Subject: Light-up gear robot for next season

Hello,

We sell toys under our own brand and have them made under contract. For next season we need a battery floor robot whose coloured gears turn behind a transparent front, with flashing lights and a tune. It is for children from three years up. They should see gears moving in the head, chest, arms and legs, at a pace the eye can follow: between 15 and 100 turns a minute.

It runs indoors on smooth, hard floors at 0.15 to 0.25 m/s. When it meets a wall or a chair leg, it must find its own way out, whatever its direction, without the child's help. Children will hold the wheels, and the gears may jam after a fall; neither may damage the drive.

Please keep it within 130 mm wide, 90 mm deep and 240 mm high, and under 350 g with batteries. It runs at 4.5 V on AA cells (IEC LR6, up to 14.5 mm across and 50.5 mm long) and draws about 2 W in play. Parents change the cells with a household screwdriver. A cell put in the wrong way round must do no harm.

It has to pass EN 71-1 and IEC 62115, including the drop and pull tests for this age. We plan on 200,000 a year.

The contract maker is a general toy factory. It moulds, blows and casts plastics and rubber, presses, turns, heads and die-casts metal, winds springs, prints and paints, sews, and populates circuit boards. Motors, loudspeakers, switches and fasteners come from the usual catalogue suppliers nearby.

Please send us your proposal with the reasoning behind it.

Kind regards,
Product management

**Design reasoning**

**What the toy has to withstand**

With cells I allow 300 g, so about 3 N rests on the wheels. The hard cases are wheels held by the child while the motor pulls, gears that jam behind the closed front, and a fall. At 200,000 a year nearly every piece can have its own mould, so shape is free where it saves a fastener.

**One motor for wheels and gears**

A second motor for the display would need its own reduction of 160:1, from 8,000 rpm to 50, while the wheels' drive already comes down to 275 rpm on its way. And 2 W at 4.5 V is only 0.44 A for everything, of which one 130-size motor takes 0.3 A. One such motor therefore does both jobs. It gives 1 mN m at 8,000 rpm and stalls at 4 mN m.

The motor lies across the heel. Its pinion of 10 drives a face gear of 30. Then come 15 to 33 twice and 15 to 30, which is 29:1 at an upright main shaft turning at 275 rpm. A bevel pair of 9 and 12 turns the drive axle at 207 rpm. On 18 mm tyres that is π × 0.018 × 206.6 / 60 = 0.19 m/s.

**Finding a way out without sensors**

A bumper switch with a reversing circuit only senses where the bumper is, and a steering motor would need a reduction and leads of its own. I put both drive wheels on one axle in a turret that swivels freely about the main shaft. While the toy rolls, the wheels hold the turret's direction. When the body is blocked, the tyres slip and the main shaft carries the turret round until the wheels find a free way.

With friction of 0.7, and even with all the weight on them, the tyres slip at 3 N × 0.7 × 9 mm = 19 mN m on the axle, or 14 mN m at the main shaft. The display needs about 3 mN m there. The motor's rated torque gives 29 mN m before losses, so the train must pass on about 60 % of it. Beyond that the motor slows towards its stall, which is 116 mN m at this shaft.

The turret's thrust ring carries the drive wheels' share of the weight against the base. Two pegs under the toes stand 2 mm off the floor, 25.5 mm ahead of the drive axle, and catch the toy after it has tipped about 4.5°, or about 10° when the axle points forwards.

**Twenty-two gears in one train**

The display gears are module 1, with 12, 20 and 45 teeth, in ABS coloured through. They sit on the front of a 1.5 mm ABS plate that follows the figure's outline. The bottom gear turns at 50 rpm, the chest gear at 22 and the small gears at 83.

The train has two closed loops. The loop of six in the legs closes by symmetry. The loop of four at the waist closes in phase only at certain places of the waist gears, and 7.6 mm from the middle is one of them.

Steel pins with retaining washers would add 40 pieces for 20 gears. Instead, those gears snap over slotted posts moulded on the plate. The head is 5.6 mm long over a 4.9 mm bore. Cores rise through windows in the plate to form the barbs, on faces that lean 3.2° so the mould halves shut cleanly. The chest and bottom gears run on plain posts under screws.

**A jammed display must not stop the toy**

From the main shaft, 14 to 33 and 15 to 30 lead to an upright take-off shaft at 58 rpm. Its 12-tooth gear drives face teeth on the bottom gear. Without a clutch, a stalled motor could put 116 / 0.212 = 550 mN m on this shaft before losses.

The take-off gear is therefore loose, and a spring lifts its 45° ramps into a dog on the shaft. About 6.2 N at a mean radius of 2.85 mm gives 18 mN m without friction. Greased, I expect 21 to 28 mN m. The display asks about 15 mN m at the bottom gear, which is 13 at the clutch.

The wheel drive has no such clutch. When it stalls, the last step pinion sees 58 mN m / 3.75 mm = 15.5 N. That bends its teeth with 15.5 / (2.2 × 0.5 × 0.29) = 49 MPa, and acetal yields at about 65. The bevel teeth come to an estimated 44 MPa. Sudden stops, heat and repeated stalls aren't in these sums, so the margin stays open: wider teeth or a slip clutch for the wheels must be worked out before release. A resettable fuse ends the stall only on good cells.

**Gears, shafts and bearings**

The hidden gears are moulded acetal, which runs well greased on steel. Between the face gear and the clutch they are module 0.5, in three layers 2.6 mm apart. Pins, shafts and axles are 2 mm low-carbon steel, knurled and nickel plated. Three of them are cold formed with a 3 mm journal or collar, against which gears are pressed. All bearings are plain; those of the gearbox's pins and upright shafts have 0.1 mm of play.

**Cells behind the legs**

The turret's well takes 44 mm of the foot's 80 mm depth and the motor another 15. What is left, about 11 mm in front and 8 mm behind, is thinner than a cell. Under or over the gearbox they would lift the whole figure by more than 14 mm. Upright behind the legs they use depth that the heel already needs: the door's face lies 22 mm behind the seam, the heel 40. The price is a higher centre of mass.

Each cell's pip is pressed onto a leaf by a coil spring with about 5 N. A reversed cell lands on rails 1.9 mm high, while the leaf stands only 1.7 mm high, so no current flows. The door has two hooks and one captive screw.

**Shells, lights and leads**

The front shell is clear ABS from a polished mould, and the rear shell is coloured ABS. Both are 1.5 mm thick. Ten screws from behind close them, and they clamp the plate and the rim of the base between them.

Six 3 mm lamps sit at eyes, shoulders and waist. The board, whose ready-programmed chip plays the tune and flashes the lamps, is screwed to the back of the plate. The loudspeaker sits behind it in the rear shell. All leads run behind the plate, so none crosses the gears, and none enters the turret. Battery, motor and loudspeaker plugs are of three different series and cannot be swapped. A 3 A slide switch cuts everything.

**Putting it together and opening it again**

1. Press the gear pins into the base. Put the main shaft in from below and press its main gear on.
2. Lay in the rear axle, motor, gears and clutch. Screw down the foot cover, whose rim also keeps the rear axle in its trough.
3. Fit the drive axle and close the turret with two screws.
4. Snap the gears on the plate, add lamps and board, and snap the plate's two tenons into the foot cover.
5. Lay this in the front shell, plug in the leads with the rear shell standing aside, and close it.

The turret unscrews from below and frees the axle with its wheels.

**Check against the brief**

- Size: met, 115 × 80 × 210 mm of 130 × 90 × 240 mm.
- Mass: met by estimate, 300 g with cells against 350 g; to be weighed.
- Supply: met, three AA cells in series. Cells of the largest size take 3 × 14.5 = 43.5 of the bay's 44.4 mm and leave the springs 3.8 of their usual 4.0 mm.
- Power: met by estimate, 4.5 V × 0.46 A = 2.1 W for the 2 W or so asked.
- Speed: not shown to stay within 0.15 to 0.25 m/s. It is 0.19 m/s at the motor's rated point; to be tested on fresh and tired cells. Without load the motor would reach 8,000 / (1 − 1/4) = 10,700 rpm, which is 0.26 m/s. Free rolling, at 0.248 m/s, leaves no room for fresh cells above 1.5 V, so the wheels must be geared down slightly too.
- Gear speed: missed. It is 22 to 83 rpm at that same point, but the small gears would pass 100 rpm with the motor unloaded, and free rolling comes close to that. With 3 of the 29 mN m needed and 60 % passed on, the motor turns at 10,700 − 2,700 × 3 / (29 × 0.6) = 10,200 rpm, the toy runs at 0.248 m/s and the small gears at 106 rpm. The display must be geared down further before release, and the speeds are still to be tested.
- Gears in head, chest, arms and legs: met, with 2, 1, 8 and 6 behind the clear front.
- Lights and tune: met by the circuit, with six lamps and a 0.5 W loudspeaker; its chip isn't drawn on the board yet.
- Finding its way out: to be tested. It depends on tyre friction and on losses in the train.
- Jammed display: slipping at 28 mN m, the clutch puts 28 × 0.212 = 6 mN m on the main shaft, against 116 in a stall, which spares the teeth. It has about 1.6 times the torque it needs at its weakest; to be tested, as grease and wear shift the slip point.
- Held wheels: missed on tired cells, and to be tested. The fuse trips at 0.7 A and the stalled motor draws 0.76 to 0.88 A through it, which is a narrow margin on tired cells. At 1.0 V a cell it is 0.88 × 3.0 / 4.5 = 0.59 A, so the motor stays on and heats up in the closed foot. Before release, a stall must be cut off on tired cells too, without stopping the motor while the toy works its way off a wall. The model doesn't have this cut-off yet, nor the slower gearing of display and wheels. The teeth's margin is open as well.
- Reversed cell: the leaf stays 0.2 mm short of it; to be tested with cells at the limits of the standard.
- Changing cells with a screwdriver: met, by one captive cross-head screw.
- EN 71-1 and IEC 62115: to be tested. The pull on the pressed-on wheels and the drop onto the clear shell concern me most. The rear hubs take in only 3.2 mm of axle, lead-ins included; their hold after creep must be worked out against a 90 N pull, and the shell's wall against the drop.
- Volume of 200,000 a year: suits moulded and cold-formed pieces; not costed. The maker lists no plating, so the nickel must be sourced outside.

One limit remains: the turret's underside clears the floor by only 1.4 mm, so the toy is for hard floors and will stick on carpet.

design.py (build123d, millimetres) builds the pieces and their assembly, and ends with product, the parts list, where each made piece names the folder of its shop programs. Its other words: bodies: what moves as one, the first standing still; joins: how the copies of a body hold; joints: a tree, each at 0 in the pose drawn; holds_by: the pair that keeps a setting, or hand, or load; stops: copies that meet at the end of a range; couples: gears, screws, belts and cables; followers: pushed along until they touch; rolls: how it runs on the floor; cables: drawn only; order: each copy with the way it comes from, and how far; show: about six seconds of the product at work; along: threaded on before the wire is fixed; pushed: stays until it is moved on; yearly: how many are made in a year; spec: the ratings, loads, sizes and flows of such a product; turn: leaves its place by turning; drives: what moves each axis. Part 1 of 3:

FILE: design.py
import math
from collections import namedtuple
from functools import cache

from build123d import *
from build123d.topology import SkipClean


# ---------------------------------------------------------------- skin
# The shells meet at y = 0. Outlines are the control points (x, z) of smooth closed curves.
WALL = 1.5
SKIN_DRAFT = 2.5
CORNER, ROOT = WALL / 2, 0.4  # radii inside the corners between walls, and at the feet of bosses and ribs
SHUT_OFF = 3.2  # the lean of faces on which the halves of a mould shut
FRONT, REAR = -1, 1
FACING = Plane.XZ  # sketches seen from the front; its normal points to the viewer


def both(half):
    """A whole outline from its right half, which runs from the top to the bottom."""
    return tuple(half) + tuple((-x, z) for x, z in reversed(half) if x)


# A swell rises from its outline at the seam to a depth in front and one behind
# full: 2 is round, 5 nearly square. crown: how much of width and height is left at its peak.
# tilt: depth gained for each mm upward. skew: lean of its ridge. edge: rounding taken off the outline itself.
Swell = namedtuple("Swell", "outline front rear full crown peak tilt skew edge", defaults=(0, 0, 0))
HEAD = Swell(both([(0, 208), (10, 207.8), (18, 206.3), (25, 202.6), (29.4, 197), (31.4, 189), (31.6, 183), (30.4, 176), (27, 171),
             (21, 168), (12, 166.8), (0, 166.5)]), 20, 16, 3.4, (0.2, 0.12), (0, 184))
HELMET = Swell(both([(0, 210.3), (6, 210.3), (12, 210.2), (18, 208.6), (25, 205), (30, 199), (32.4, 191), (32.6, 183), (30, 175),
               (24, 170), (15, 168), (0, 167)]), 21.4, 17.4, 3.4, (0.2, 0.12), (0, 186))
EAR = Swell(((26, 193.8), (30, 193.8), (32.7, 193.8), (32.7, 191), (32.7, 181.4), (32.7, 178.6), (30, 178.6),
            (26, 178.6), (24, 186)), 7.5, 7.5, 2, (0.85, 0.2), (28, 186.2))
NECK = Swell(both([(0, 180), (13, 180), (14, 174), (14, 166), (14, 160), (13, 154), (0, 154)]), 13, 11, 3, (0.2, 0.8), (0, 167))
COLLAR = Swell(both([(0, 165.7), (9, 165.7), (16, 165.9), (19.5, 162.5), (19, 155), (10, 150), (0, 150)]), 17, 13, 2.6, (0.2, 0.3), (0, 157))
TORSO = Swell(both([(0, 163.4), (12, 163.4), (21, 164.6), (27.5, 162.8), (30.6, 156), (31.8, 146), (31.8, 135), (29.4, 125), (25.8, 117),
              (23.4, 109), (22.6, 101), (18, 94), (0, 93)]), 21, 14, 3.2, (0.15, 0.3), (0, 140), 0.05)
HIPS = Swell(both([(0, 128), (20, 128), (24.4, 118), (24.8, 108), (25.6, 100), (26, 88), (22, 74),
             (0, 72)]), 17.5, 13.6, 3, (0.15, 0.6), (0, 102), 0.18)
CROTCH = Swell(both([(0, 104), (13, 104), (15, 90), (15, 45), (13, 24), (0, 24)]), 11.8, 8, 3, (0.3, 0.85), (0, 65))
THIGH = Swell(((6, 106), (19, 106), (23.6, 100), (25.6, 92), (27.4, 83), (29.4, 73), (31.2, 62), (28, 50), (6, 50), (2.4, 60),
              (2.4, 78), (2.4, 96)), 14.6, 10.4, 3, (0.15, 0.8), (14.4, 78), -0.02, -0.07)
SHIN = Swell(((9, 88), (28, 88), (32.8, 74), (35.2, 62), (38.4, 50), (39.2, 38), (39.6, 26), (36, 18.5), (18, 18.5), (-2, 18.5),
             (-6, 30), (-5, 44), (-1, 56), (2.4, 72)), 22, 16.4, 3.4, (0.15, 0.8), (16.5, 50), -0.3)
KNEE_DISC = Swell(((22, 76), (27, 76), (31, 75), (33.4, 71), (34.7, 65), (34.6, 60), (31, 57), (22, 57),
                  (19, 66)), 8.5, 7.5, 2.2, (0.8, 0.2), (26, 67), 0, -0.1)
ANKLE_DISC = Swell(((31, 47.8), (37, 47.2), (41.8, 45.4), (42.4, 41), (43, 31), (43, 22), (42.4, 18.4), (38, 17.6),
                   (31, 17.6), (27, 31)), 14.5, 14.5, 2, (0.85, 0.15), (34, 32))
ANKLE_CAP = Swell(((35, 40.4), (40, 41), (43.4, 40), (43.8, 37), (44.6, 27), (44.8, 23), (41, 21.6), (35, 22),
                  (32, 31)), 9.5, 9.5, 2, (0.85, 0.2), (39, 31.3), 0, -0.08)
FOOT = Swell(((6, 45.6), (19, 45.8), (29.2, 45.6), (34.4, 41.2), (37.8, 31), (39.8, 21), (40, 12), (35, 4), (18, 4), (0, 4),
             (-6, 12), (-6.5, 24), (-5.6, 36), (-2, 44)), 37.4, 0, 4.6, (0.2, 0.2), (18, 17), -0.3)
INSTEP = Swell(both([(0, 55), (3, 54), (5.4, 47), (7, 39), (6.4, 28), (4, 24), (0, 24)]), 29.4, 0, 3, (0.15, 0.15), (0, 35), -0.3)
SHOULDER = Swell(((20, 147), (23, 157), (28.5, 163.4), (35, 165), (41, 162.8), (46, 158), (49.4, 151), (50, 144.5), (47, 140.5),
                 (40, 134.6), (32, 130.2), (22.5, 134)), 14, 14, 2.7, (0.12, 0.12), (35, 149))
UPPER_ARM = Swell(((30, 143), (37, 151), (46.5, 149), (50.8, 141), (53.4, 132), (54.9, 123), (53, 114), (45, 112), (38.5, 116),
                  (36.4, 122), (36.2, 127), (33.5, 133.5)), 11.4, 9, 3.2, (0.2, 0.7), (43, 132), 0, -0.25)
FOREARM = Swell(((33, 114), (34.2, 121.5), (36.5, 125), (45, 125.4), (53.5, 125), (55.6, 121.5), (56, 114), (56.5, 107), (55.6, 100),
                (52, 99.4), (47, 102.6), (40, 104), (33, 103), (31.6, 106)), 12.6, 10, 3, (0.2, 0.45), (45.5, 114))
GUARD = Swell(((47, 112), (53, 114), (57, 112), (57.5, 107), (56.6, 100), (54.6, 95.4), (50, 94.6),
              (46, 98)), 7.5, 7.5, 2.4, (0.5, 0.5), (51, 104), 0, 0.2)
HAND = Swell(((39, 112), (48, 112), (51.4, 105), (51.6, 97), (50.4, 90.5), (46.8, 86), (41, 84.2), (35, 85), (30.4, 88.6), (28.6, 94.4),
             (33.6, 97), (36, 93.2), (38.6, 92.2), (41.4, 93), (42.2, 95.8), (39.6, 97.8), (35.6, 103)), 9, 7, 2.6, (1, 1), (44, 96), 0, 0, 2.3)
THUMB = Swell(((36, 106.5), (40.5, 104), (41.6, 99.5), (38.4, 96.4), (33, 96.9), (30.2, 99.4), (32, 104)), 10.4, 0, 2.6, (0.25, 0.25), (35.6, 100.5))

# Armour panels: the swell that each lies on, how high it stands, and its outline
Panel = namedtuple("Panel", "on high outline bevel", defaults=(0.8,))
PANEL_FLANK = 32
CREST = Panel(HELMET, 0, both([(0, 216), (16, 216), (16.8, 212), (16.4, 205), (15.6, 197), (14, 193), (8, 192), (0, 191.8)]), 0.7)
VISOR = Panel(HEAD, 0.9, both([(0, 187.3), (9, 187.4), (15, 188.4), (19.5, 191.6), (23.5, 190), (25.4, 185),
              (25.4, 177), (23.6, 172.4), (18, 171.2), (9, 170.7), (0, 170.6)]))
RIB_CAGE = Panel(TORSO, 0.9, both([(0, 171), (36, 171), (40, 160), (40, 134), (33, 126.5), (27, 123),
                 (22, 121), (16, 120), (11, 121.3), (6, 124.4), (0, 125.2)]))
BREAST = Panel(TORSO, 1.8, both([(0, 159), (12, 159.4), (21, 162), (26, 160), (28.5, 152), (29.4, 142), (28.4, 134.5),
               (23, 129.6), (17, 127.4), (11, 128.6), (5, 131.4), (0, 132)]))
PECTORAL = Panel(TORSO, 2.7, both([(0, 155.6), (9, 155.8), (16, 157), (20.4, 159.6), (22.6, 156), (23.4, 149),
                 (22, 141.5), (18, 137.8), (12, 138.6), (6, 140.8), (0, 141.2)]))
BELT = Panel(HIPS, 0, both([(0, 106.2), (10, 106.2), (19, 107.4), (26, 109), (31, 109), (31, 101),
             (26, 99.4), (18, 97.4), (12, 93.6), (5, 88.6), (0, 87.6)]), 0.6)
GREAVE = Panel(SHIN, 0, ((-8, 70), (1, 70), (4.6, 69), (6.5, 63), (13, 61), (22, 61.6), (28, 63.5), (33, 62),
               (42, 60), (44, 40), (44, 12), (18, 12), (-9, 12), (-9, 40)), 0.6)
KNEE_PAD = Panel(THIGH, 1.3, ((15.4, 80), (21.5, 78), (25.6, 71.5), (26.4, 64), (24, 58), (9, 58), (5.6, 64), (6, 72), (9.6, 78)))
KNEE_CAP = Panel(THIGH, 2.6, ((15.4, 76.4), (19.6, 74.4), (22.4, 69), (22.8, 63), (21, 59), (11, 59), (9, 63), (9.2, 70), (11.6, 74.6)))
KNEE_RUN_OUT = 4  # inside, pad and cap run so much further down, into the room of the greave
TOE_CAP = Panel(FOOT, 1.1, ((6.4, 32.2), (17, 32.4), (26.6, 32.2), (29.2, 31), (31.6, 25), (34, 19.6), (33.4, 18),
                (18, 18), (2.8, 18), (2.4, 19.6), (3.4, 25), (4.6, 31)), 0.6)
# Thin trims, raised or sunk, which leave the inside smooth
PAULDRON = Panel(SHOULDER, 0.8, ((38, 170), (50, 170), (57, 158), (56, 146), (51, 143.6), (48, 146), (43, 152.5), (39.6, 159), (37.6, 164)), 0.5)
CREST_GROOVE = Panel(HELMET, -0.6, both([(0, 196.6), (3.4, 197.2), (5.8, 200), (6.1, 206), (6.1, 213), (6.1, 217),
                     (8.1, 217), (8.1, 213), (8.1, 206), (7.8, 199), (4.4, 195.2), (0, 194.6)]), 0)
BREAST_RIB = Panel(TORSO, 2.4, both([(0, 135.9), (5, 135.3), (11, 132.7), (17, 131.5), (21.4, 133.3), (25, 137.6),
                   (26.6, 136.2), (22.6, 131.4), (17, 129.5), (11, 130.7), (5, 133.3), (0, 133.9)]), 0.3)
STERNUM = Panel(TORSO, 0.6, both([(0, 127), (8, 126), (10.4, 123), (10, 118.6), (8.6, 117), (5, 115.2), (1.5, 113.8), (0, 113.6)]))
THIGH_PLATE = Panel(THIGH, 0.5, ((6, 97), (14, 97), (14.8, 94), (15.2, 85), (15.2, 82), (12.5, 80.4),
                    (8, 77.4), (5.6, 76), (5.2, 79), (5.2, 94)), 0.5)
CUFF = Panel(FOREARM, 0.5, ((37.5, 122.6), (45, 123.2), (52, 122.6), (53.6, 121), (52.6, 119.6), (45, 120.2), (37.2, 119.6), (36.2, 121)), 0.45)
ANKLE_BAND = Panel(FOOT, 0.5, ((8, 41), (18, 41.4), (26.2, 41), (30.6, 37.2), (33.8, 29), (35.8, 20), (35.4, 14),
                   (18, 14), (0.4, 14), (0, 22), (1.2, 31.6), (3.6, 38.6)), 0.6)
BUCKLE_Z, BUCKLE_R, BUCKLE_FACE, BUCKLE_RINGS = 101.6, 9.4, 20.4, (7.4, 5.6, 3.8, 2)
BUCKLE_FRAME = both([(0, 112), (5, 111.4), (8.4, 108.8), (9.6, 106.6), (11.6, 106.2), (11.4, 102), (10.2, 96.6), (6, 91.8), (0, 90.8)])
BUCKLE_FRAME_SECTION = [(12, -0.3), (18.4, 0), (19.6, 0.7)]  # depth, inset

# Sole: half its plan (x, distance from the seam), and its ribbed section (z, inset), outside and inside
SOLE_SIDE = [(40, 18), (40.6, 8), (41.2, -2), (41.8, -12), (37, -20), (0, -20)]
SOLE_PLAN = {FRONT: both([(0, 35.8), (3, 37.6), (8, 39.3), (19, 40), (30, 39.2), (37.4, 35.6), (39.4, 28), *SOLE_SIDE]),
             REAR: both([(0, 40), (16, 40), (30, 40), (38.4, 39.6), (39.4, 30), *SOLE_SIDE])}  # heel
SOLE_OUTSIDE = [(5.8, 2.1), (7.9, 0), (9.5, 0), (10.6, 1.1), (11.7, 0), (13.7, 0), (14.2, 0.5), (16.2, 0.5), (17.4, 1.4), (20.4, 6.8)]
SOLE_INSIDE = [(4.2, 4.6), (6.2, 3.43), (6.7, 3.4), (8.2, 1.5), (8.6, 1.5), (10.5, 3), (12.2, 1.9), (15.6, 1.9), (16.4, 2.5), (19, 7.4)]
SOLE_Z, SOLE_DRAFT, SOLE_GATE_X, FOOT_Z = 6.3, 0.7, 38.5, 15
SOLE_CORE_Z = 4.4  # the room runs out of the open sole as a wedge, which is lowest at the seam

# Boxes on the back: width, bottom, top, depth, corner and edge radius
HEEL = (74, 8, 34.4, 38, 8, 7)
BATTERY_BOX = (48.4, 26, 99, 22, 4, 1.8)
SPINE = (30, 84, 126, 22, 5, 3)
BACKPACK = (44, 117, 160, 23, 9, 6.5)

# ---------------------------------------------------------------- fits and screws
SHAFT, JOURNAL, PRESS_BORE, PLAY = 2, 3, 1.97, 0.1  # gears are pressed onto the knurled shafts as far as a journal's shoulder
RUNNING_BORE, JOURNAL_BORE, TROUGH = SHAFT + PLAY, JOURNAL + PLAY, SHAFT + 2 * PLAY
PILOT, SMALL_PILOT, SCREW_HOLE, BOSS, SCREW_WELL = 1.85, 1.6, 2.6, 4.6, 4.8  # for tapping screws of 2.3 and 2
VESTIGE = 0.5  # what a gate may leave standing
LEAD_IN, FUNNEL, SHAFT_POINT, PIN_TAPER = 0.3, 0.5, 0.2, 0.01  # core pins and posts lose 0.01 of radius a mm
# Shell screws and locating pins on the right side: x, z, the way to the rim, and the depth of the hole
SHELL_SCREWS = [(27.6, 184.5, 0, 11), (25.4, 129.2, -20, 13.5), (45.6, 99, None, 7.2), (29, 68, 10, 6.8), (39.5, 25, 0, 9.5)]
SHELL_PINS = [(0, 206.4, 90, 11), (21.6, 200.4, 55, 9), (14, 162.2, 75, 6), (36, 161, 80, 7), (23.4, 88, 12, 7), (32.4, 58, 12, 8)]
# The wells at temple and ankle graze the skin, and are notched out to the side: the screw, the way, the width and the y of the floor
WELL_NOTCHES = [(SHELL_SCREWS[0], 0, 4.2, 7.2), (SHELL_SCREWS[-1], -30, 4.6, 6.8)]
PIN_D, PIN_HIGH, SOCKET = 1.6, 2.5, 4
RIM_RIBS, RIM_RIB = [(36, 114, 170), (54, 107, 0), (25, 80, 12)], 1.1  # they bear on the edge of the gear plate

# ---------------------------------------------------------------- display train
PRESSURE_ANGLE = 20
MODULE, MEDIUM, SMALL, LARGE, DISPLAY_BACKLASH = 1, 20, 12, 45, 0.3
BOTTOM_Z, KNEE_WAY, WAIST_WAY = 43.2, 54.5, 61.5  # at this angle the teeth of the waist loop close in phase
CHEST_WAY = 90 + math.degrees(math.asin((MEDIUM + SMALL) * math.cos(math.radians(WAIST_WAY)) / (SMALL + LARGE)))
# Each gear: its driver, teeth, the way from the driver on the right side, and its piece on the left and the right
TRAIN = {"knee": ("bottom", MEDIUM, KNEE_WAY, "Teal gear", "Purple gear"),
         "ankle": ("knee", MEDIUM, -47.5, "Purple gear", "Orange gear"),
         "thigh": ("knee", MEDIUM, 90, "Orange gear", "Teal gear"),
         "belt": ("thigh", MEDIUM, 180 - KNEE_WAY, "Green gear"),
         "waist": ("belt", SMALL, WAIST_WAY, "Small teal gear", "Small teal gear"),
         "chest": ("waist", LARGE, CHEST_WAY, "Chest gear"),
         "neck": ("chest", MEDIUM, 90, "Green gear"),
         "eye": ("neck", MEDIUM, 45.5, "Pink gear", "Pink gear"),
         "shoulder": ("chest", MEDIUM, 15, "Yellow gear", "Yellow gear"),
         "upper arm": ("shoulder", SMALL, -43, "Small teal gear", "Small teal gear"),
         "elbow": ("upper arm", SMALL, -79, "Small pink gear", "Small pink gear"),
         "forearm": ("elbow", SMALL, -84.5, "Small orange gear", "Small orange gear")}
GEAR_GAP, GEAR_WIDTH, HUB_D, HUB_LENGTH, GEAR_BORE = 1.2, 3, 7.2, 4.3, 4.9
RIM_R, WEB, WINDOWS, SPOKE = 7.4, 1.8, 6, 2.2
POST_D, POST_PAD, POST_SLOT, POST_WINDOW = 4.6, 6.6, 1.3, 3.85
POST_HEAD = [(0, 5.6, 3.9), (0.6, 5.5, 3.85), (2, 3.9, 3.2)]  # height, length and width of the oval
BARB_Z = GEAR_GAP + HUB_LENGTH + 0.2
DRUM_R, DRUM_HIGH, DRUM_FACE_R, DRUM_FACE, CHEST_HUB, CHEST_HOLE = 19, 12, 15.6, 15.4, 10, 6.6
DRUM_RINGS = [(14.2, 2.2, 0.8), (8.6, 1.8, 0.8), (6.3, 1.6, 0.8), (3.6, 3, 1.8)]  # radius, width, height
DRUM_PADS, DRUM_PAD_R, DRUM_SPOKE_R = 4, 11.2, 7.4
CROWN_TEETH, CROWN_RING, CROWN_PITCH_Y = 14, (6.5, 7.9), -11
BOTTOM_HUB, ELBOW_ROOM = 5.2, 7.2
# The wall is eased round the elbow gears, and where the rooms of thumb and hand, or of belt and battery box, meet: x, z, radius, depth
THUMB_EASE, BELT_EASE = (38.9, 102.2, 1.5, 5.6), (14.8, 97.7, 2, 10.5)

# ---------------------------------------------------------------- drive
# The motor turns the wheels at 207 rpm (0.19 m/s) and the bottom display gear at 50. The shafts run greased in moulded holes.
FINE, FINE_BACKLASH = 0.5, 0.12
FINE_ADDENDUM, FINE_ROUNDING = 1, 0.1  # in modules; the contact ratio stays over 1.2 with all play taken up
COARSE, COARSE_BACKLASH, BEVEL_ANGLE, BEVEL_ADDENDUM, BEVEL_DEDENDUM = 1, 0.15, 25, 0.95, 1.15
MOTOR_PINION, FIRST_CROWN, STEP_WHEEL, STEP_PINION, MAIN_WHEEL = 10, 30, 33, 15, 30
TURRET_PINION, AXLE_CROWN, TOP_PINION, SLOW_WHEEL, TAKE_OFF = 9, 12, 14, 30, 12
FIRST_RING, FIRST_HUB = (7.2, 8.4), 0.4
Bevel = namedtuple("Bevel", "teeth mate shift toe back hub radius")  # toe, back and hub are measured from the apex
PINION_BEVEL = Bevel(TURRET_PINION, AXLE_CROWN, 0.1, 3.3, 6.1, 6.5, 5.2)
CROWN_BEVEL = Bevel(AXLE_CROWN, TURRET_PINION, -0.1, 2.4, 5.6, 7.2, 6.2)
FLOOR_Z, WELL_ROOF, DECK_Z = 7.1, 19.2, 30  # undersides
FLOOR_TOP, WELL_TOP, DECK_TOP = FLOOR_Z + WALL, WELL_ROOF + WALL, DECK_Z + WALL
LAYER, FACE_WIDTH, SLOW_WIDTH, TOP_WIDTH = 2.6, 2.2, 1.9, 2.8
SLOW_GATE_AT, GATE_WELL = 4, 2.4
LOW, MIDDLE, HIGH = (21.5 + k * LAYER for k in range(3))
FINE_HUB, WIDE_HUB, BLIND_END, MAIN_BEARING_TOP = 4.2, 5.2, 0.8, LOW - 0.2
PIN_Z, PIN_LENGTH, PIN_BOSS, PIN_PAD = WELL_ROOF, 11.5, 3.8, 0.7
TURRET_AT, FIRST_AT, THIRD_WAY = Vector(0, -6.5), Vector(-15, 24.2), 122
TAKE_OFF_AT = Vector(0, CROWN_PITCH_Y - MODULE * TAKE_OFF / 2)
MOTOR_X, MOTOR_Z, MOTOR_D, MOTOR_FLATS, MOTOR_LENGTH, MOTOR_NOSE, MOTOR_TAIL = -3, 19.3, 20, 15, 25, 6, 10  # 130-size can
MOTOR_RPM, MOTOR_TORQUE, MOTOR_STALL = 8000, 0.001, 0.004
MOTOR_PINION_Z, MOTOR_SHAFT_OUT, MOTOR_KNURL, MOTOR_TAG_UP, MOTOR_TAG_SIDE = 2.6, 8.5, 2.06, 6.6, 3
TYRE_D, RIM_D, TYRE_STRETCH, WHEEL_WIDTH, WHEEL_X, AXLE_Z = 18, 14, 0.2, 4, 11, 9
TURRET_R, TURRET_Z, TURRET_FLOOR, CASE_X, CASE_Y, CAP_TOP, SPIGOT = 21, 2, 3.1, 8.8, 8.2, 17, 7
SUMP = 0.6  # the case's floor lies so much lower than the dish, to clear the crown
THRUST_RING = (5.9, 7)  # it carries the robot's weight, and keeps the turret from tilting against its well
TURRET_SCREW_Y, TURRET_SCREW_Z, CAP_BOSS_HIGH, SPIGOT_TOP = 11.4, 7.6, 6.6, WELL_ROOF - 0.2
TURRET_KEYS = [(side * 4.5, side * (WALL / 2 - CASE_Y), AXLE_Z) for side in (-1, 1)]
WELL_R, WELL_SHOULDER, WELL_ROOF_R, WELL_FOOT = 22, 9, 19, 0.5  # the radius at its foot leaves room for the cover's rim
MAIN_SHAFT_Z, MAIN_SHAFT_LENGTH, TAKE_OFF_FOOT, TAKE_OFF_LENGTH = AXLE_Z + PINION_BEVEL.toe, 19, PIN_Z + 0.3, 22.5
DRIVE_AXLE_LENGTH, AXLE_COLLAR, WHEEL_PLAY = 28, 1.5, 0.25
REAR_WHEEL_D, REAR_AXLE_Y, REAR_WHEEL_X, REAR_AXLE_LENGTH, REAR_HUB = 15, 28.2, 27.4, 61, 0.1
SPRING_Z, SPRING_D, SPRING_WIRE, SPRING_FITTED, SPRING_FREE, SPRING_COILS = 26.6, 4.2, 0.45, 6, 10, 5
TAKE_OFF_Z, TAKE_OFF_WIDTH, CLUTCH_Z, DOG_D, DOG_FLANGE, DOG_LENGTH, RAMP_HIGH = 34.6, 2.8, 35.2, 7, 2, 4, 0.6
# Where each shaft's journal starts and ends, from its foot
MAIN_JOURNAL = (PINION_BEVEL.hub - PINION_BEVEL.toe, LOW - MAIN_SHAFT_Z)
TAKE_OFF_JOURNAL = (SPRING_Z - TAKE_OFF_FOOT, CLUTCH_Z - TAKE_OFF_FOOT)
AXLE_JOURNAL = (DRIVE_AXLE_LENGTH / 2 + CROWN_BEVEL.toe - AXLE_COLLAR, DRIVE_AXLE_LENGTH / 2 + CROWN_BEVEL.toe)
# The cover's bosses enter the pillars before any shaft meets its bearing
PILLARS, PILLAR_R, PILLAR_SEAT, PILLAR_TOP = [(24.5, -22), (26.5, 3.5)], 3.9, 18, 23.4
BASE_EDGE = [(FLOOR_Z, 3.15), (8.2, 1.75), (FLOOR_TOP, 1.7)]
BASE_PLAN = both([(x, -d) for x, d in SOLE_PLAN[FRONT][:9]] + [(41, 0)] + [*reversed(SOLE_PLAN[REAR][:7])])
BASE_HEEL = 37.9  # a flat for the gate, whose vestige stays clear of the rear shell
PEG_AT, PEG_D, PEG_Z = (30, -32), 4.3, 2

# Foot cover: sections (z, left, right, front, back, corner) of the right foot and of the gear case
TOE_BLOCK = [(FLOOR_TOP, -2.2, 35.8, -35, 9.4, 10), (17, -1.8, 35.4, -34.7, 9.2, 9.6), (DECK_TOP, 3, 31, -29.2, 8.4, 5)]
GEAR_CASE = [(FLOOR_TOP, -27, 27, -31.9, 35, 3), (17, -26.8, 26.8, -31.3, 34.8, 3), (27, -26.6, 26.6, -28.2, 34.6, 3), (DECK_TOP, -26.5, 26.5, -26.6, 31, 3)]
COVER_WALL, HUMP_R, HUMP_TOP, HUMP_BACK, DOME_D, DOME_TOP = 1.4, 8.3, 39, -12.4, 6, 44
TOE_EDGE, TOE_GEAR_AT, TOE_GEAR_TEETH = 2.6, (18.9, -16.6), 18
TOE_PANEL_X, TOE_PANEL_WIDE, TOE_PANEL_HIGH, TOE_LINE = 17, 15, 13, 0.6
TOE_HUB_HIGH, RING_D, RING_LINE, DECK_RINGS, TOE_RING_AT, TOE_RING_WAY = 1.2, 3.6, 0.8, [(9.6, -23.6), (26, -3.6)], (28.6, -32.2, 20.6), -74
MOTOR_RIB_SPAN, LEAD_CLIP_AT, LEAD_NOTCH = 16, (23, 12), (3.4, 3.6)
# The gear plate stands on two tenons in deep mortises; beside each, a prong snaps under the mortise's lip
TENON_X, TENON_WIDE, PRONG, PRONG_SLIT, PRONG_BARB, TENON_TIP = 19.1, 5, 1.2, 1.2, 0.45, 2
MORTISE_Z, MORTISE_WALL = 23.6, 1.1

# ---------------------------------------------------------------- electrics
CELL_D, CELL_LENGTH, CELL_PITCH = 14.3, 50.3, 14.7  # IEC LR6
BAY_WIDTH, BAY_Z, BAY_LENGTH, BAY_FLOOR, DOOR_Y = 44.4, 38, 56, 5.5, 20.5
CELL_Y = BAY_FLOOR + CELL_D / 2
BAY_MIDDLE, DOOR_SCREW_Z, DOOR_GRIP_Z, DOOR_TABS, DOOR_TAB = BAY_Z + BAY_LENGTH / 2, 97.4, 83, (-CELL_PITCH / 2, CELL_PITCH / 2), 8
DOOR_PLAY, HOOK_Z, HOOK_NECK, HOOK_REACH, HOOK_T, HOOK_FILLET, DOOR_RIB = 0.2, 34.8, 3, 2, 1.8, 0.4, (1.1, 46, 2.4)
DOOR_TOP = 100.3  # a flat on the screw's lug for the gate, whose vestige stays clear of the rebate
KEEPER_D, KEEPER_T = 4.4, 0.5  # a washer that grips the thread behind the door, and keeps the screw in it
CONTACT_T, CONTACT_HIGH, CONTACT_EDGE, CONTACT_GAP, BARB = 0.3, 14.8, 4.75, 0.1, 0.5
BRIDGE_EDGE = CELL_PITCH / 2 + CONTACT_EDGE
# A coil spring presses each cell's pip onto a stiff leaf with 5 N. The shoulder stays clear of the rails even with the shortest pip
# of IEC LR6, 1.0; a reversed cell lands on them, short of the leaf. Rails and leaf tips are measured from the bay's wall.
RAIL_HIGH, RAIL_SLOT, CELL_PIP = 1.9, CONTACT_T + 2 * CONTACT_GAP, 1.2
LEAF_TIP_FREE, LEAF_TIP_PRESSED, LEAF_BITE = 1.7, 1.3, 0.1
COIL_D, COIL_WIRE, COIL_FREE, COIL_TURNS = 4.6, 0.45, 7.5, 4
COIL_FITTED = BAY_LENGTH - LEAF_TIP_PRESSED - CELL_LENGTH - CONTACT_GAP - CONTACT_T
LEAF_WIDE, LEAF_ROOT, LEAF_LENGTH, LEAF_RADIUS, LEAF_SLOT = 4.4, 13.4, 7.6, 1.2, 0.6
LEAF_ANGLE, LEAF_FREE_ANGLE = (math.degrees(math.asin((tip - CONTACT_GAP - CONTACT_T) / (LEAF_LENGTH + 0.1))) for tip in (LEAF_TIP_PRESSED + LEAF_BITE, LEAF_TIP_FREE))
TAG_WIDE, TAG_LENGTH, TAG_HOLE = 2.4, 3.4, 1
SWITCH_Y, SWITCH_Z, SWITCH_HOLES, SWITCH_TRAVEL, KNOB = 15.9, 106, 19, 3, 3  # miniature slide switch with ears
SWITCH_BODY, SWITCH_PITCH, SWITCH_PIN = (14.6, 7, 6.4), 4, 2.6
SPEAKER_D, SPEAKER_RIM, SPEAKER_Y, SPEAKER_Z, SPEAKER_SCREWS, SPEAKER_FLANGE = 27, 2.2, 16.3, 140, 32, 7
SPEAKER_TAG_SIDE, SPEAKER_TAG_DOWN, GRILLE_HOLE, GRILLE_RINGS = 2, 11, 1.8, [(4.6, 6), (9.2, 12)]
BOARD_W, BOARD_H, BOARD_T, BOARD_Y, BOARD_Z, BOARD_HOLE, BOARD_CORNER = 32, 26, 1.2, 5, 126, 2.2, 1
BOARD_HOLES = [(-12.6, 9.6), (12.6, 9.6)]
# Ribs behind the plate's waist, on which the board lies: x, then where the foot and the crest start and end
PLATE_RIBS = [(12, (83, 119), (106, 115)), (14.8, (104, 146), (114, 138))]
MOTOR_CLIP_AT, EYE_CLIP_AT, CLIP_T, CLIP_HIGH = (7.2, 88), (9, 158), 1.4, 2.2
LAMP_SOCKETS = [(13.2, -1.2), (-13.2, -1.2)]
Plug = namedtuple("Plug", "poles pitch length width high mated")
EH2, PH2 = Plug(2, 2.5, 7.5, 3.8, 6, 8.1), Plug(2, 2, 5.9, 4.5, 6, 8)  # JST EH and PH
ZH2, ZH6 = Plug(2, 1.5, 4.5, 3.5, 4.5, 5.6), Plug(6, 1.5, 10.5, 3.5, 4.5, 5.6)  # JST ZH
# Battery, speaker and motor each have a series of their own, so that no lead mates with another's socket
POWER_PLUGS, POWER_SOCKETS = (EH2, ZH2, PH2), [(u, -9.4) for u in (7.2, 0, -7.2)]
LAMPS = [(14, 178.5, 4.2, 0), (44.5, 145, WALL, 90), (18, 109.6, WALL, 0)]  # eye, shoulder, waist: x, z, y of the seat, turn of the leads
WIRE, LAMP_WIRE, LAMP_HOLE, LAMP_LEAD = 0.9, 0.7, 3.1, 1.25

# ---------------------------------------------------------------- gear plate
PLATE_GAP, BROW_HIGH = 0.3, 7
PLATE_TOP = 207.8  # a flat for the gate, whose vestige stays clear of the rear shell
BROW = both([(0, 203.2), (12, 202.8), (16.4, 200.4), (15, 197.6), (7, 196.8), (3, 193.8), (0, 193.4)])
CHEEK_R, CHEEK_RIBS = 12.4, [(22, 56), (-70, 46)]  # round the eye: start and span
TEMPLE, TEMPLE_WAY = (19.2, 196.5, 5, 2, 4.4), -24
JEWEL_Z, STUD_AT = 197.8, (9, 200)
SHIELD = ((18.6, 158.6), (22, 159.6), (25.6, 158.6), (24.6, 156), (22, 153.8), (19.6, 156))
KNEE_STEP = ((22.8, 65), (25, 65), (25.6, 62), (28, 62), (29.2, 56.6), (23.6, 56.6))
LADDER_RUNGS, LADDER_LEAN, STEP_HIGH = 4, 12, 1
# Reliefs: x, z, width, height, depth. The ladder is shallow, as the thigh gear runs over its foot.
WAIST_HOOD, SHOULDER_HOOD, LADDER, NOSE = (18, 115.4, 7.4, 7, 9), (44.2, 151, 2.8, 7, 5.5), (18.2, 91, 4.4, 17, 0.3), (0, 188, 3.6, 12.6, 2.8)


# ---------------------------------------------------------------- layout of the gear trains
def meshing(phase, teeth, other, way):
    """The angle of a tooth of a gear that lies that way from one with a tooth at phase."""
    return way + 180 - (180 - teeth * (way - phase)) / other


def bearing(start, end):
    return math.degrees(math.atan2(end.Y - start.Y, end.X - start.X))


def toward(way, length):
    return Vector(length, 0).rotate(Axis.Z, way)


def between(a, from_a, b, from_b):
    """The place at those distances from a and b, to the left of the line from a to b."""
    span = (b - a).length
    return a + toward(bearing(a, b) + math.degrees(math.acos((from_a ** 2 + span ** 2 - from_b ** 2) / (2 * from_a * span))), from_a)


def lay_out_display():
    """Every display gear by the name of its joint."""
    gears = {"bottom": Gear(0, BOTTOM_Z, MEDIUM, 270, None, "Bottom gear")}
    for name, (driver, teeth, way, *pieces) in TRAIN.items():
        on = lambda side: driver if driver in gears else f"{side} {driver}"
        last = gears[on("right")]
        x, z, _ = Vector(last.x, last.z) + toward(way, MODULE * (last.teeth + teeth) / 2)
        phase = meshing(last.phase, last.teeth, teeth, way)
        if len(pieces) == 1:
            gears[name] = Gear(0, z, teeth, phase, on("right"), pieces[0])
        else:
            gears[f"left {name}"] = Gear(-x, z, teeth, 180 - phase, on("left"), pieces[0])
            gears[f"right {name}"] = Gear(x, z, teeth, phase, on("right"), pieces[1])
    return gears


def mirrored(places):
    """Places (x, z, ...) on the right side, and their twins on the left."""
    return [(side * x, *rest) for x, *rest in places for side in ((-1, 1) if x else (1,))]


Gear = namedtuple("Gear", "x z teeth phase driver piece")
GEARS = lay_out_display()
SNAP_POSTS = [(g.x, g.z) for name, g in GEARS.items() if name not in ("bottom", "chest")]
STEP_SPAN = FINE * (STEP_WHEEL + STEP_PINION) / 2
THIRD_AT = TURRET_AT + toward(THIRD_WAY, FINE * (MAIN_WHEEL + STEP_PINION) / 2)
SECOND_AT = between(THIRD_AT, STEP_SPAN, FIRST_AT, STEP_SPAN)
LAY_AT = between(TAKE_OFF_AT, FINE * (SLOW_WHEEL + STEP_PINION) / 2, TURRET_AT, FINE * (TOP_PINION + STEP_WHEEL) / 2)
LAY_AT = Vector(-LAY_AT.X, LAY_AT.Y)
THIRD_PHASE = meshing(0, MAIN_WHEEL, STEP_PINION, THIRD_WAY)
SECOND_PHASE = meshing(THIRD_PHASE, STEP_WHEEL, STEP_PINION, bearing(THIRD_AT, SECOND_AT))
FIRST_PHASE = meshing(SECOND_PHASE, STEP_WHEEL, STEP_PINION, bearing(SECOND_AT, FIRST_AT))
MOTOR_PHASE = (FIRST_PHASE * FIRST_CROWN + 180) / MOTOR_PINION
LAY_PHASE = meshing(0, TOP_PINION, STEP_WHEEL, bearing(TURRET_AT, LAY_AT))
SLOW_PHASE = meshing(LAY_PHASE, STEP_PINION, SLOW_WHEEL, bearing(LAY_AT, TAKE_OFF_AT))
FIRST_ROOT_Z = MOTOR_Z + FINE * (MOTOR_PINION / 2 + 1.25)
# Gear pins: place, and the heights between which the gear runs
GEAR_PINS = [(FIRST_AT, FIRST_ROOT_Z - FIRST_HUB, HIGH + FACE_WIDTH), (SECOND_AT, MIDDLE, HIGH + FACE_WIDTH), (THIRD_AT, LOW, MIDDLE + FACE_WIDTH), (LAY_AT, MIDDLE, HIGH + FACE_WIDTH)]
MAIN_RATIO = FIRST_CROWN / MOTOR_PINION * (STEP_WHEEL / STEP_PINION) ** 2 * MAIN_WHEEL / STEP_PINION
WHEEL_RATIO = MAIN_RATIO * AXLE_CROWN / TURRET_PINION
UP = (Align.CENTER, Align.CENTER, Align.MIN)
DOWN = (Align.CENTER, Align.CENTER, Align.MAX)


def inset(outline, by):
    """The outline moved inward."""
    ring = [Vector(*p) for p in outline]
    way = math.copysign(1, sum(a.cross(b).Z for a, b in zip(ring, ring[1:] + ring[:1])))
    moved = []
    for a, p, b in zip(ring[-1:] + ring[:-1], ring, ring[1:] + ring[:1]):
        u, v = (p - a).normalized(), (b - p).normalized()
        q = p + Vector(0, 0, way).cross(u + v) * (by / max(1 + u.dot(v), 1))
        moved.append((q.X, q.Y))
    return moved


def profile(*corners):
    """A polygon; a corner with a third number is rounded with that radius."""
    with BuildSketch() as shape:
        Polygon(*(corner[:2] for corner in corners), align=None)
        for x, y, radius in (corner for corner in corners if len(corner) == 3):
            fillet(shape.vertices().sort_by_distance((x, y))[0], radius)
    return shape.sketch


def feet(part, z, *radii):
    """The round edges of those radii at that height."""
    return [edge for edge in part.edges().filter_by(GeomType.CIRCLE).filter_by_position(Axis.Z, z - 0.01, z + 0.01) if any(abs(edge.radius - r) < 0.1 for r in radii)]


def loop(points):
    return Wire([Edge.make_bspline(points, range(len(points) + 1), 3, periodic=True)])


@cache
def swell(form, side, sink=0.0):
    """The swell on one side of the seam, lofted through sections from its outline to its crown. sink: how far below the skin."""
    depth, (cx, cz), sections = form.front if side == FRONT else form.rear, form.peak, []
    for step in (-0.7, 0, 0.8, 1.6, 2.4, 3.2, 4, 4.8, 5.7, 6.8, 8):
        c, s = math.cos(step * math.pi / 16), math.sin(step * math.pi / 16)
        reach = (c ** form.full + abs(s) ** form.full) ** (-1 / form.full)
        rise, close = reach * s, math.copysign(1 - reach * c, s)
        lean = math.tan(math.radians(SKIN_DRAFT)) * depth * rise
        kx, kz = (1 - (1 - k) * close for k in form.crown)
        points = []
        for x, z in inset(form.outline, sink + lean + max(form.edge - 0.8 * sink, 0) * close * bool(form.edge)):
            ridge, up = form.skew * (z - cz), (z - cz) * kz
            points.append((cx + (x - cx - ridge) * kx + ridge * kz, side * rise * (depth - sink + form.tilt * up), cz + up))
        sections.append(loop(points))
    return Solid.make_loft(sections)


def ruled(rings):
    """A solid through closed curves, straight from each to the next."""
    sides = [Face.make_surface_from_curves(a.edge(), b.edge()) for a, b in zip(rings, rings[1:])]
    return Solid(Shell([Face(rings[0]), *sides, Face(rings[-1])])).fix()


def stencil(form, side, sink=0.0):
    """A panel's outline carried through the whole depth with draft, and bevelled where it passes through the skin."""
    depth, count = form.on.front if side == FRONT else form.on.rear, len(form.outline)
    ring = lambda by, depths: loop([(x, side * d, z) for (x, z), d in zip(inset(form.outline, by), depths)])
    if sink or not form.bevel:
        return ruled([ring(sink + math.copysign(0.02, form.high) * (d - depth / 2), [d] * count) for d in (-6, depth + 12)])
    top, reach = swell(form.on, side, -form.high), form.bevel / math.tan(math.radians(PANEL_FLANK))
    level = [max([reach + 1] + [side * hit.Y - 0.4 for hit, _ in top.find_intersection_points(Axis((x, 0, z), (0, side, 0)))]) for x, z in form.outline]
    return ruled([ring(-form.bevel - 0.7, [-6] * count), ring(-form.bevel, [d - reach for d in level]),
                  ring(form.bevel, [d + reach for d in level]), ring(form.bevel + 0.3, [depth + 8] * count)])


def panel(form, side, sink=0.0):
    """The part of a raised swell that lies within the panel's outline."""
    return swell(form.on, side, sink - form.high) & stencil(form, side, sink)


def run_out(form, by):
    """The panel with its lower edge drawn down."""
    low = min(z for _, z in form.outline)
    return form._replace(outline=tuple((x, z - by * (z == low)) for x, z in form.outline))


def sole(side, section):
    return Solid.make_loft([loop([(x, side * d, z) for x, d in inset(SOLE_PLAN[side], by)]) for z, by in section], ruled=True)


def under_sole(side, z, lean):
    """All that lies below a plane that rises from that height at the seam."""
    return Pos(0, 0, z) * Rot(side * lean, 0, 0) * Solid.make_box(200, 200, 20, Plane((-100, -100, -20)))


def back_box(width, bottom, top, depth, corner, edge, sink):
    with BuildPart() as box:
        with BuildSketch(FACING.offset(1)):
            with Locations((0, (bottom + top) / 2)):
                RectangleRounded(width - 2 * sink, top - bottom - 2 * sink, corner - sink)
        extrude(amount=sink - depth - 1, taper=1)
        fillet(box.faces().sort_by(Axis.Y)[-1].edges(), edge - sink)
    return box.part


def buckle(sink):
    with BuildPart() as boss:
        with BuildSketch(Plane.XY.offset(BUCKLE_Z)):
            r, face = BUCKLE_R - sink, BUCKLE_FACE - sink
            rings = [] if sink else [p for k in BUCKLE_RINGS for p in ((k + 0.5, -face), (k + 0.2, -face - 0.5), (k - 0.2, -face - 0.5), (k - 0.5, -face))]
            Polygon((0, -5), (r + 0.5, -5), (r, 1.2 - face), (r - 1.1, -face), *rings, (0, -face), align=None)
        revolve(axis=Axis((0, 0, BUCKLE_Z), (0, 1, 0)))
    return boss.part


def buckle_frame():
    return ruled([loop([(x, -depth, z) for x, z in inset(BUCKLE_FRAME, by)]) for depth, by in BUCKLE_FRAME_SECTION])


def above(shape, z):
    return shape.split(Plane.XY.offset(z), Keep.TOP)


def merged(shapes):
    whole = shapes[0]
    for shape in shapes[1:]:
        whole = whole.fuse(shape)
    return whole


@cache
def skin(side, sink=0.0):
    """One half of the figure as a solid; with sink = WALL, the room inside it."""
    swells = lambda *forms: [swell(form, side, sink) for form in forms]
    panels = lambda *forms: [panel(form, side, sink) for form in forms]
    trims = lambda *forms: [] if sink else panels(*forms)
    with SkipClean(), BuildPart() as half:
        crest = panel(CREST, side, sink + 0.3) if sink else panel(CREST, side) - (stencil(CREST_GROOVE, side) - swell(HELMET, side, -CREST_GROOVE.high))
        head = swells(HEAD) + [crest]
        trunk = swells(TORSO) + panels(RIB_CAGE)
        arm = swells(SHOULDER) + trims(PAULDRON) + swells(UPPER_ARM, FOREARM, GUARD, HAND)
        leg = panels(GREAVE) + swells(THIGH, KNEE_DISC, ANKLE_DISC, ANKLE_CAP)
        middle = swells(NECK, COLLAR, CROTCH) + panels(BELT)
        if side == FRONT:
            head += panels(VISOR)
            trunk += panels(BREAST, PECTORAL) + trims(BREAST_RIB, STERNUM)
            arm += swells(THUMB) + trims(CUFF)
            foot = merged(swells(FOOT) + trims(ANKLE_BAND) + panels(TOE_CAP))
            leg += panels(*(run_out(form, KNEE_RUN_OUT * bool(sink)) for form in (KNEE_PAD, KNEE_CAP))) + trims(THIGH_PLATE) + [above(foot, FOOT_Z)]
            middle += swells(INSTEP) + [buckle(sink)] + ([] if sink else [buckle_frame()])
        else:
            middle += [above(back_box(*HEEL, sink), FOOT_Z), *(back_box(*sizes, sink) for sizes in (BATTERY_BOX, SPINE, BACKPACK))]
        limbs = [merged(arm), merged(leg), *swells(EAR)]
        others = [limb.mirror(Plane.YZ) for limb in limbs]
        add(merged([merged(trunk), *middle, merged(head), *limbs, *others, sole(side, SOLE_INSIDE if sink else SOLE_OUTSIDE)]), clean=False)
        with Locations((0, -side * (50.5 if sink else 50), 100)):
            Box(200, 100, 300, mode=Mode.SUBTRACT)
        add(under_sole(side, SOLE_CORE_Z, SHUT_OFF) if sink else under_sole(side, SOLE_Z, SOLE_DRAFT), mode=Mode.SUBTRACT)
    return half.part


def behind(y):
    """A sketch plane that is seen from the front, y behind the seam."""
    return FACING.offset(-y)


def cored_hole(d, deep, lead=LEAD_IN, taper=PIN_TAPER):
    """A blind hole down from z = 0, with a lead-in and the taper of its core pin."""
    with BuildPart() as hole:
        with BuildSketch(Plane.XZ):
            Polygon((0, 0), (d / 2 + lead, 0), (d / 2, -lead), (d / 2 - taper * deep, -deep), (0, -deep), align=None)
        revolve(axis=Axis.Z)
    return hole.part


def lug(x, way, d):
    """A boss that runs out to the rim."""
    with BuildSketch() as shape:
        if way is None:
            Circle(d / 2)
        else:
            with Locations(Rot(0, 0, way if x >= 0 else 180 - way)):
                SlotCenterPoint((3, 0), (6, 0), d)
    return shape.sketch


@cache
def front_bosses():
    """What stands inside the front shell: screw bosses, pin sockets and ribs."""
    screws = [(*screw, BOSS, PILOT) for screw in mirrored(SHELL_SCREWS)]
    sockets = [(*pin, SOCKET, PIN_D + 0.2) for pin in mirrored(SHELL_PINS)]
    ribs = [(*rib, 0, RIM_RIB, None) for rib in mirrored(RIM_RIBS)]
    bosses = []
    for x, z, way, deep, d, hole in screws + sockets + ribs:
        with BuildPart() as boss:
            for depth, grown in ((0, 0), (20, 0.5)):
                with BuildSketch(FACING.offset(depth)):
                    with Locations((x, z)):
                        add(lug(x, way, d + grown))
            loft(ruled=True)
            if hole:
                with Locations(Plane((x, 0, z), z_dir=(0, 1, 0))):
                    add(cored_hole(hole, deep), mode=Mode.SUBTRACT)
        bosses.append(boss.part)
    return bosses


def eased(side, *places):
    return [Solid.make_cone(r + 0.02 * deep, r, deep, Plane((x, 0, z), z_dir=(0, side, 0))) for x, z, r, deep in mirrored(places)]


@cache
def front_room():
    room, elbow = skin(FRONT, WALL), (*GEARS["right elbow"][:2], ELBOW_ROOM, GEAR_GAP + GEAR_WIDTH + 0.5)
    with SkipClean():
        return room.cut(*front_bosses()).fuse(*eased(FRONT, elbow, THUMB_EASE))


def make_front_shell():
    outside, room = skin(FRONT), front_room()
    with SkipClean(), BuildPart() as shell:
        add(outside, clean=False)
        add(room, mode=Mode.SUBTRACT)
    return shell.part


def contact_places():
    """The minus, plus, lower and upper bridge contacts: x, half their width, and 1 on the bay's lower wall or -1 on its upper."""
    return [(CELL_PITCH, CONTACT_EDGE, 1), (-CELL_PITCH, CONTACT_EDGE, -1), *((-way * CELL_PITCH / 2, BRIDGE_EDGE, way) for way in (1, -1))]


def door_outline(play):
    with BuildSketch() as outline:
        with Locations((0, BAY_MIDDLE)):
            RectangleRounded(BAY_WIDTH + 0.3 - 2 * play, BAY_LENGTH + 2 * (WALL - play), 2 - play)
        with Locations((0, DOOR_SCREW_Z - 2)):
            SlotOverall(11 - 2 * play, 7.4 - 2 * play, rotation=90)
        add(hook_slots(play))
    return outline.sketch


def hook_slots(play):
    with BuildSketch() as slots:
        with Locations([(x, HOOK_Z - DOOR_PLAY + play) for x in DOOR_TABS]):
            Rectangle(DOOR_TAB + 2 * (DOOR_PLAY - play), BAY_Z - HOOK_Z + 2 * DOOR_PLAY, align=(Align.CENTER, Align.MIN))
    return slots.sketch


def screw_wells():
    """Each shell screw: x, z, and the y at which its well starts. Those of the ankles lie below the gear plate."""
    return [(x, z, WALL if z > DECK_TOP else 0) for x, z, *_ in mirrored(SHELL_SCREWS)]


def bay_block(grown, deep):
    """The battery bay, or the outside of its walls. Only the floor's short edges stay square, as the stop of the contacts."""
    with BuildPart() as block:
        add(wedge(BAY_WIDTH + 2 * grown, BAY_LENGTH + 2 * grown, -grown, deep, -PIN_TAPER))
        fillet(block.edges() - block.edges().group_by(Axis.Z)[-1] - block.edges().filter_by(Axis.X), CORNER + grown)
    return Plane((0, BAY_FLOOR, BAY_MIDDLE), x_dir=(1, 0, 0), z_dir=(0, 1, 0)) * block.part


def speaker_room():
    """The room between the speaker's cone and the grille."""
    r, back = SPEAKER_D / 2 - 1, BACKPACK[3] - WALL
    with BuildPart() as room:
        with BuildSketch(Plane.XY.offset(SPEAKER_Z)):
            add(profile((0, SPEAKER_Y), (r, SPEAKER_Y), (r - 0.1, back, CORNER), (0, back)))
        revolve(axis=Axis((0, 0, SPEAKER_Z), (0, 1, 0)))
    return room.part

@cache
def rear_fittings():
    """What stands inside the rear shell: screw wells, the bay's walls, and the seats of speaker and switch."""
    with BuildPart() as inside:
        for x, z, start in screw_wells():
            with BuildSketch(behind(start)):
                with Locations((x, z)):
                    Circle(SCREW_WELL / 2 + 1.2)
            extrude(amount=-20, taper=-1)
        add(bay_block(WALL, 18))
        # A ledge behind the door's rebate ties the bay's end walls to the back
        with BuildSketch(behind(DOOR_Y - WALL)):
            with Locations((0, BAY_MIDDLE + 0.6)):
                Rectangle(BAY_WIDTH + 2, BAY_LENGTH + 6.6)
            with Locations((0, DOOR_SCREW_Z - 2)):
                SlotOverall(14, 10.4, rotation=90)
        extrude(amount=-4)
        with BuildSketch(behind(DOOR_Y - 8.4)):
            with Locations((0, DOOR_SCREW_Z - 2)):
                SlotOverall(BOSS + 4, BOSS, rotation=90)
        extrude(amount=-9.4, taper=-1)
        with BuildSketch(behind(SPEAKER_Y + 0.5)):
            with Locations((0, SPEAKER_Z)):
                Circle(SPEAKER_D / 2 + WALL)
        extrude(amount=-8, taper=-1)
        for y, z, span, d, pilot in ((SPEAKER_Y, SPEAKER_Z, SPEAKER_SCREWS, BOSS, PILOT), (SWITCH_Y, SWITCH_Z, SWITCH_HOLES, 4, SMALL_PILOT)):
            with BuildSketch(behind(y)):
                with Locations((-span / 2, z), (span / 2, z)):
                    Circle(d / 2)
            extrude(amount=-8, taper=-1)
            with Locations(behind(y)), Locations((-span / 2, z), (span / 2, z)):
                Hole(pilot / 2, 5.5 if d == BOSS else 5.2)
        with Locations(behind(SPEAKER_Y + 0.5)), Locations((0, SPEAKER_Z)):
            Cylinder(SPEAKER_D / 2 + 0.15, SPEAKER_RIM - 0.5, align=DOWN, mode=Mode.SUBTRACT)
        add(speaker_room(), mode=Mode.SUBTRACT)
    return inside.solids()


@cache
def rear_openings():
    """What is sunk into the rear shell from outside: screw wells, battery bay, grille and the switch's slot."""
    with BuildPart() as bay:
        add(bay_block(0, DOOR_Y - BAY_FLOOR))
        # Rails that grip the contacts' barbs, ribs between the cells, and slots for the solder tags
        with BuildSketch(behind(BAY_FLOOR)):
            for x, half, way in contact_places():
                with Locations((x, BAY_MIDDLE - way * BAY_LENGTH / 2)):
                    Rectangle(2 * half + 3.2, 2 * RAIL_HIGH)
                    Rectangle(2 * half - 1.5, 2 * RAIL_HIGH, mode=Mode.SUBTRACT)
                    Rectangle(2 * half + BARB, 2 * RAIL_SLOT, mode=Mode.SUBTRACT)
        extrude(amount=BAY_FLOOR + WALL - DOOR_Y, taper=0.55, mode=Mode.SUBTRACT)
        with BuildSketch(behind(BAY_FLOOR)):
            with Locations((0, BAY_MIDDLE)), GridLocations(CELL_PITCH, 0, 2, 1):
                SlotOverall(BAY_LENGTH - 12, 1.1, rotation=90)
        extrude(amount=-4.4, taper=1, mode=Mode.SUBTRACT)
        fillet(bay.faces().sort_by(Axis.Y)[0].inner_wires().edges(), ROOT)
        with BuildSketch(behind(BAY_FLOOR + 0.5)):
            with Locations([(x, BAY_MIDDLE - way * (BAY_LENGTH - 1) / 2) for x, _, way in contact_places()[:2]]):
                Rectangle(TAG_WIDE + 0.6, 1)
        extrude(amount=WALL + 0.5)
        with BuildSketch(behind(DOOR_Y)):
            add(door_outline(0))
        extrude(amount=-3)
        with BuildSketch(behind(DOOR_Y)):
            add(hook_slots(0))
        extrude(amount=3)
        with Locations(behind(DOOR_Y)), Locations((0, DOOR_SCREW_Z)):
            Cylinder(PILOT / 2, 7.1, align=UP)
            Cylinder(KEEPER_D / 2 + 0.2, KEEPER_T, align=UP)
    with BuildPart() as holes:
        for x, z, start in screw_wells():
            with BuildSketch(behind(start + WALL)):
                with Locations((x, z)):
                    Circle(SCREW_WELL / 2)
            extrude(amount=-20, taper=-1)
            with Locations(behind(start)), Locations((x, z)):
                Cylinder(SCREW_HOLE / 2, 2, align=DOWN)
        for (x, z, *_), way, wide, floor in WELL_NOTCHES:
            with BuildSketch(behind(floor)):
                with Locations(Pos(x, z) * Rot(0, 0, way), Pos(-x, z) * Rot(0, 0, 180 - way)):
                    Rectangle(6, wide, align=(Align.MIN, Align.CENTER))
            extrude(amount=-10, taper=-1)
        with BuildSketch(behind(BACKPACK[3] - WALL)):
            with Locations((0, SPEAKER_Z)):
                Circle(GRILLE_HOLE / 2)
                for radius, count in GRILLE_RINGS:
                    with PolarLocations(radius, count):
                        Circle(GRILLE_HOLE / 2)
        extrude(amount=-3)
        with BuildSketch(behind(SPINE[3] - WALL)):
            with Locations((0, SWITCH_Z)):
                RectangleRounded(KNOB + SWITCH_TRAVEL + 1, KNOB + 1, 0.4)
        extrude(amount=-3)
    return bay.solids() + holes.solids()


@cache
def rear_outside():
    outside, openings = skin(REAR), rear_openings()
    with SkipClean():
        return outside.cut(*openings)


@cache
def rear_room():
    room, fittings = skin(REAR, WALL), rear_fittings()
    with SkipClean():
        return room.fuse(*eased(REAR, BELT_EASE)).cut(*fittings)


def make_rear_shell():
    outside, room = rear_outside(), rear_room()
    with SkipClean(), BuildPart() as shell:
        add(outside, clean=False)
        add(room, mode=Mode.SUBTRACT)
    return shell.part


# ---------------------------------------------------------------- gear plate, built with z toward the viewer
def patch(outline, by):
    return Face(loop([(x, z, 0) for x, z in inset(outline, by)]))


def plate_outline():
    """The rear shell's opening, less a gap."""
    by = WALL + PLATE_GAP
    shape = lambda form: patch(form.outline, by) if isinstance(form, Swell) else patch(form.on.outline, by + 0.3) & patch(form.outline, by + 0.3)
    with BuildSketch() as limbs:
        for form in (SHOULDER, UPPER_ARM, FOREARM, HAND, EAR, THIGH, KNEE_DISC, GREAVE):
            add(shape(form))
    with BuildSketch() as outline:
        for form in (TORSO, COLLAR, NECK, HEAD, CREST, CROTCH):
            add(shape(form))
        add(limbs.sketch)
        add(limbs.sketch.mirror(Plane.YZ))
        with Locations((0, DECK_TOP)):
            Rectangle(200, PLATE_TOP - DECK_TOP, align=(Align.CENTER, Align.MIN), mode=Mode.INTERSECT)
        add([tenon(), tenon().mirror(Plane.YZ)])
    return outline.sketch


def tenon():
    """The right tenon, and the barbed prong beside it."""
    inner, outer, catch = TENON_X - TENON_WIDE / 2, TENON_X + TENON_WIDE / 2, MORTISE_Z - PLAY
    blade, tip, root = inner + PRONG + PRONG_SLIT, catch - TENON_TIP, DECK_TOP - PRONG_SLIT / 2 - PLAY
    with BuildSketch() as shape:
        Polygon((outer, DECK_TOP + PRONG), (inner, DECK_TOP + PRONG), (inner, catch), (inner - PRONG_BARB, catch), (inner - PRONG_BARB, catch - 0.4),
                (inner + 0.3, tip), (inner + PRONG, tip), (inner + PRONG, root), (blade, root), (blade, tip), (outer - 0.8, tip), (outer, catch), align=None)
        with Locations((blade - PRONG_SLIT / 2, root)):
            Circle(PRONG_SLIT / 2, mode=Mode.SUBTRACT)
    return shape.sketch


def wedge(length, width, low, high, taper):
    """A block that is length by width at z = low and loses that much a side for each mm upward."""
    with BuildPart() as block:
        loss = taper * (high - low)
        with Locations(Pos(0, 0, (low + high) / 2) * Rot(90, 0, 0) * Pos(-length / 2, (low - high) / 2, -width / 2)):
            Wedge(length, high - low, width, loss, loss, length - loss, width - loss, align=None)
    return block.part


def snap_post():
    """A slotted post. Its oval head overhangs only the two windows in the plate."""
    with BuildPart() as post:
        Cone(POST_PAD / 2, POST_PAD / 2 - 0.05, GEAR_GAP - 0.2, align=UP)
        Cone(POST_D / 2 + PIN_TAPER * BARB_Z, POST_D / 2, BARB_Z, align=UP)
        for high, long, short in POST_HEAD:
            with BuildSketch(Plane.XY.offset(BARB_Z + high)):
                Ellipse(long / 2, short / 2)
        loft(ruled=True)
        add(wedge(POST_SLOT, POST_PAD + 1, 0, BARB_Z + 3, -PIN_TAPER), mode=Mode.SUBTRACT)
    return post.part


def brow(by, low, high):
    return Solid.make_loft([Wire.make_polygon([(x, y, z) for x, y in inset(BROW, by + 0.035 * z)]) for z in (low, high)], ruled=True)


def screwed_posts():
    """The posts of the bottom and chest gears: z on the plate, and their height."""
    return [(BOTTOM_Z, GEAR_GAP + BOTTOM_HUB + 0.2), (GEARS["chest"].z, GEAR_GAP + CHEST_HUB + 0.2)]


@cache
def plate_pockets():
    """What is cored out of the plate from behind: a window under each barb, and the hollows of brow, hoods and screwed posts."""
    with BuildPart() as window:
        for z, by in ((-WALL, -PIN_TAPER * WALL), (0, 0), (BARB_Z, BARB_Z * math.tan(math.radians(SHUT_OFF)))):
            with BuildSketch(Plane.XY.offset(z)):
                Rectangle(POST_PAD + 0.5 - 2 * by, POST_WINDOW - 2 * by)
        loft(ruled=True)
        with Locations((0, 0, BARB_Z)):
            Cone(POST_D / 2 - PIN_TAPER * (WALL + BARB_Z), POST_D / 2, WALL + BARB_Z, align=DOWN, mode=Mode.SUBTRACT)
    with BuildPart() as hollows:
        add(brow(1.3, -WALL, BROW_HIGH - 1.4))
        x, z, wide, high, deep = WAIST_HOOD
        for side in (-1, 1):
            for level, by in ((-WALL, 1.3), (deep - WALL, 1.75)):
                with BuildSketch(Plane.XY.offset(level)):
                    with Locations((side * x, z)):
                        RectangleRounded(wide - 2 * by, high - 2 * by, 2.6 - by)
            loft(ruled=True)
        for z, high in screwed_posts():
            with Locations((0, z, -WALL)):
                Cone(1.2, 1.1, WALL + high - 6, align=UP)
    return [Pos(place) * solid for place in SNAP_POSTS for solid in window.solids()] + hollows.solids()
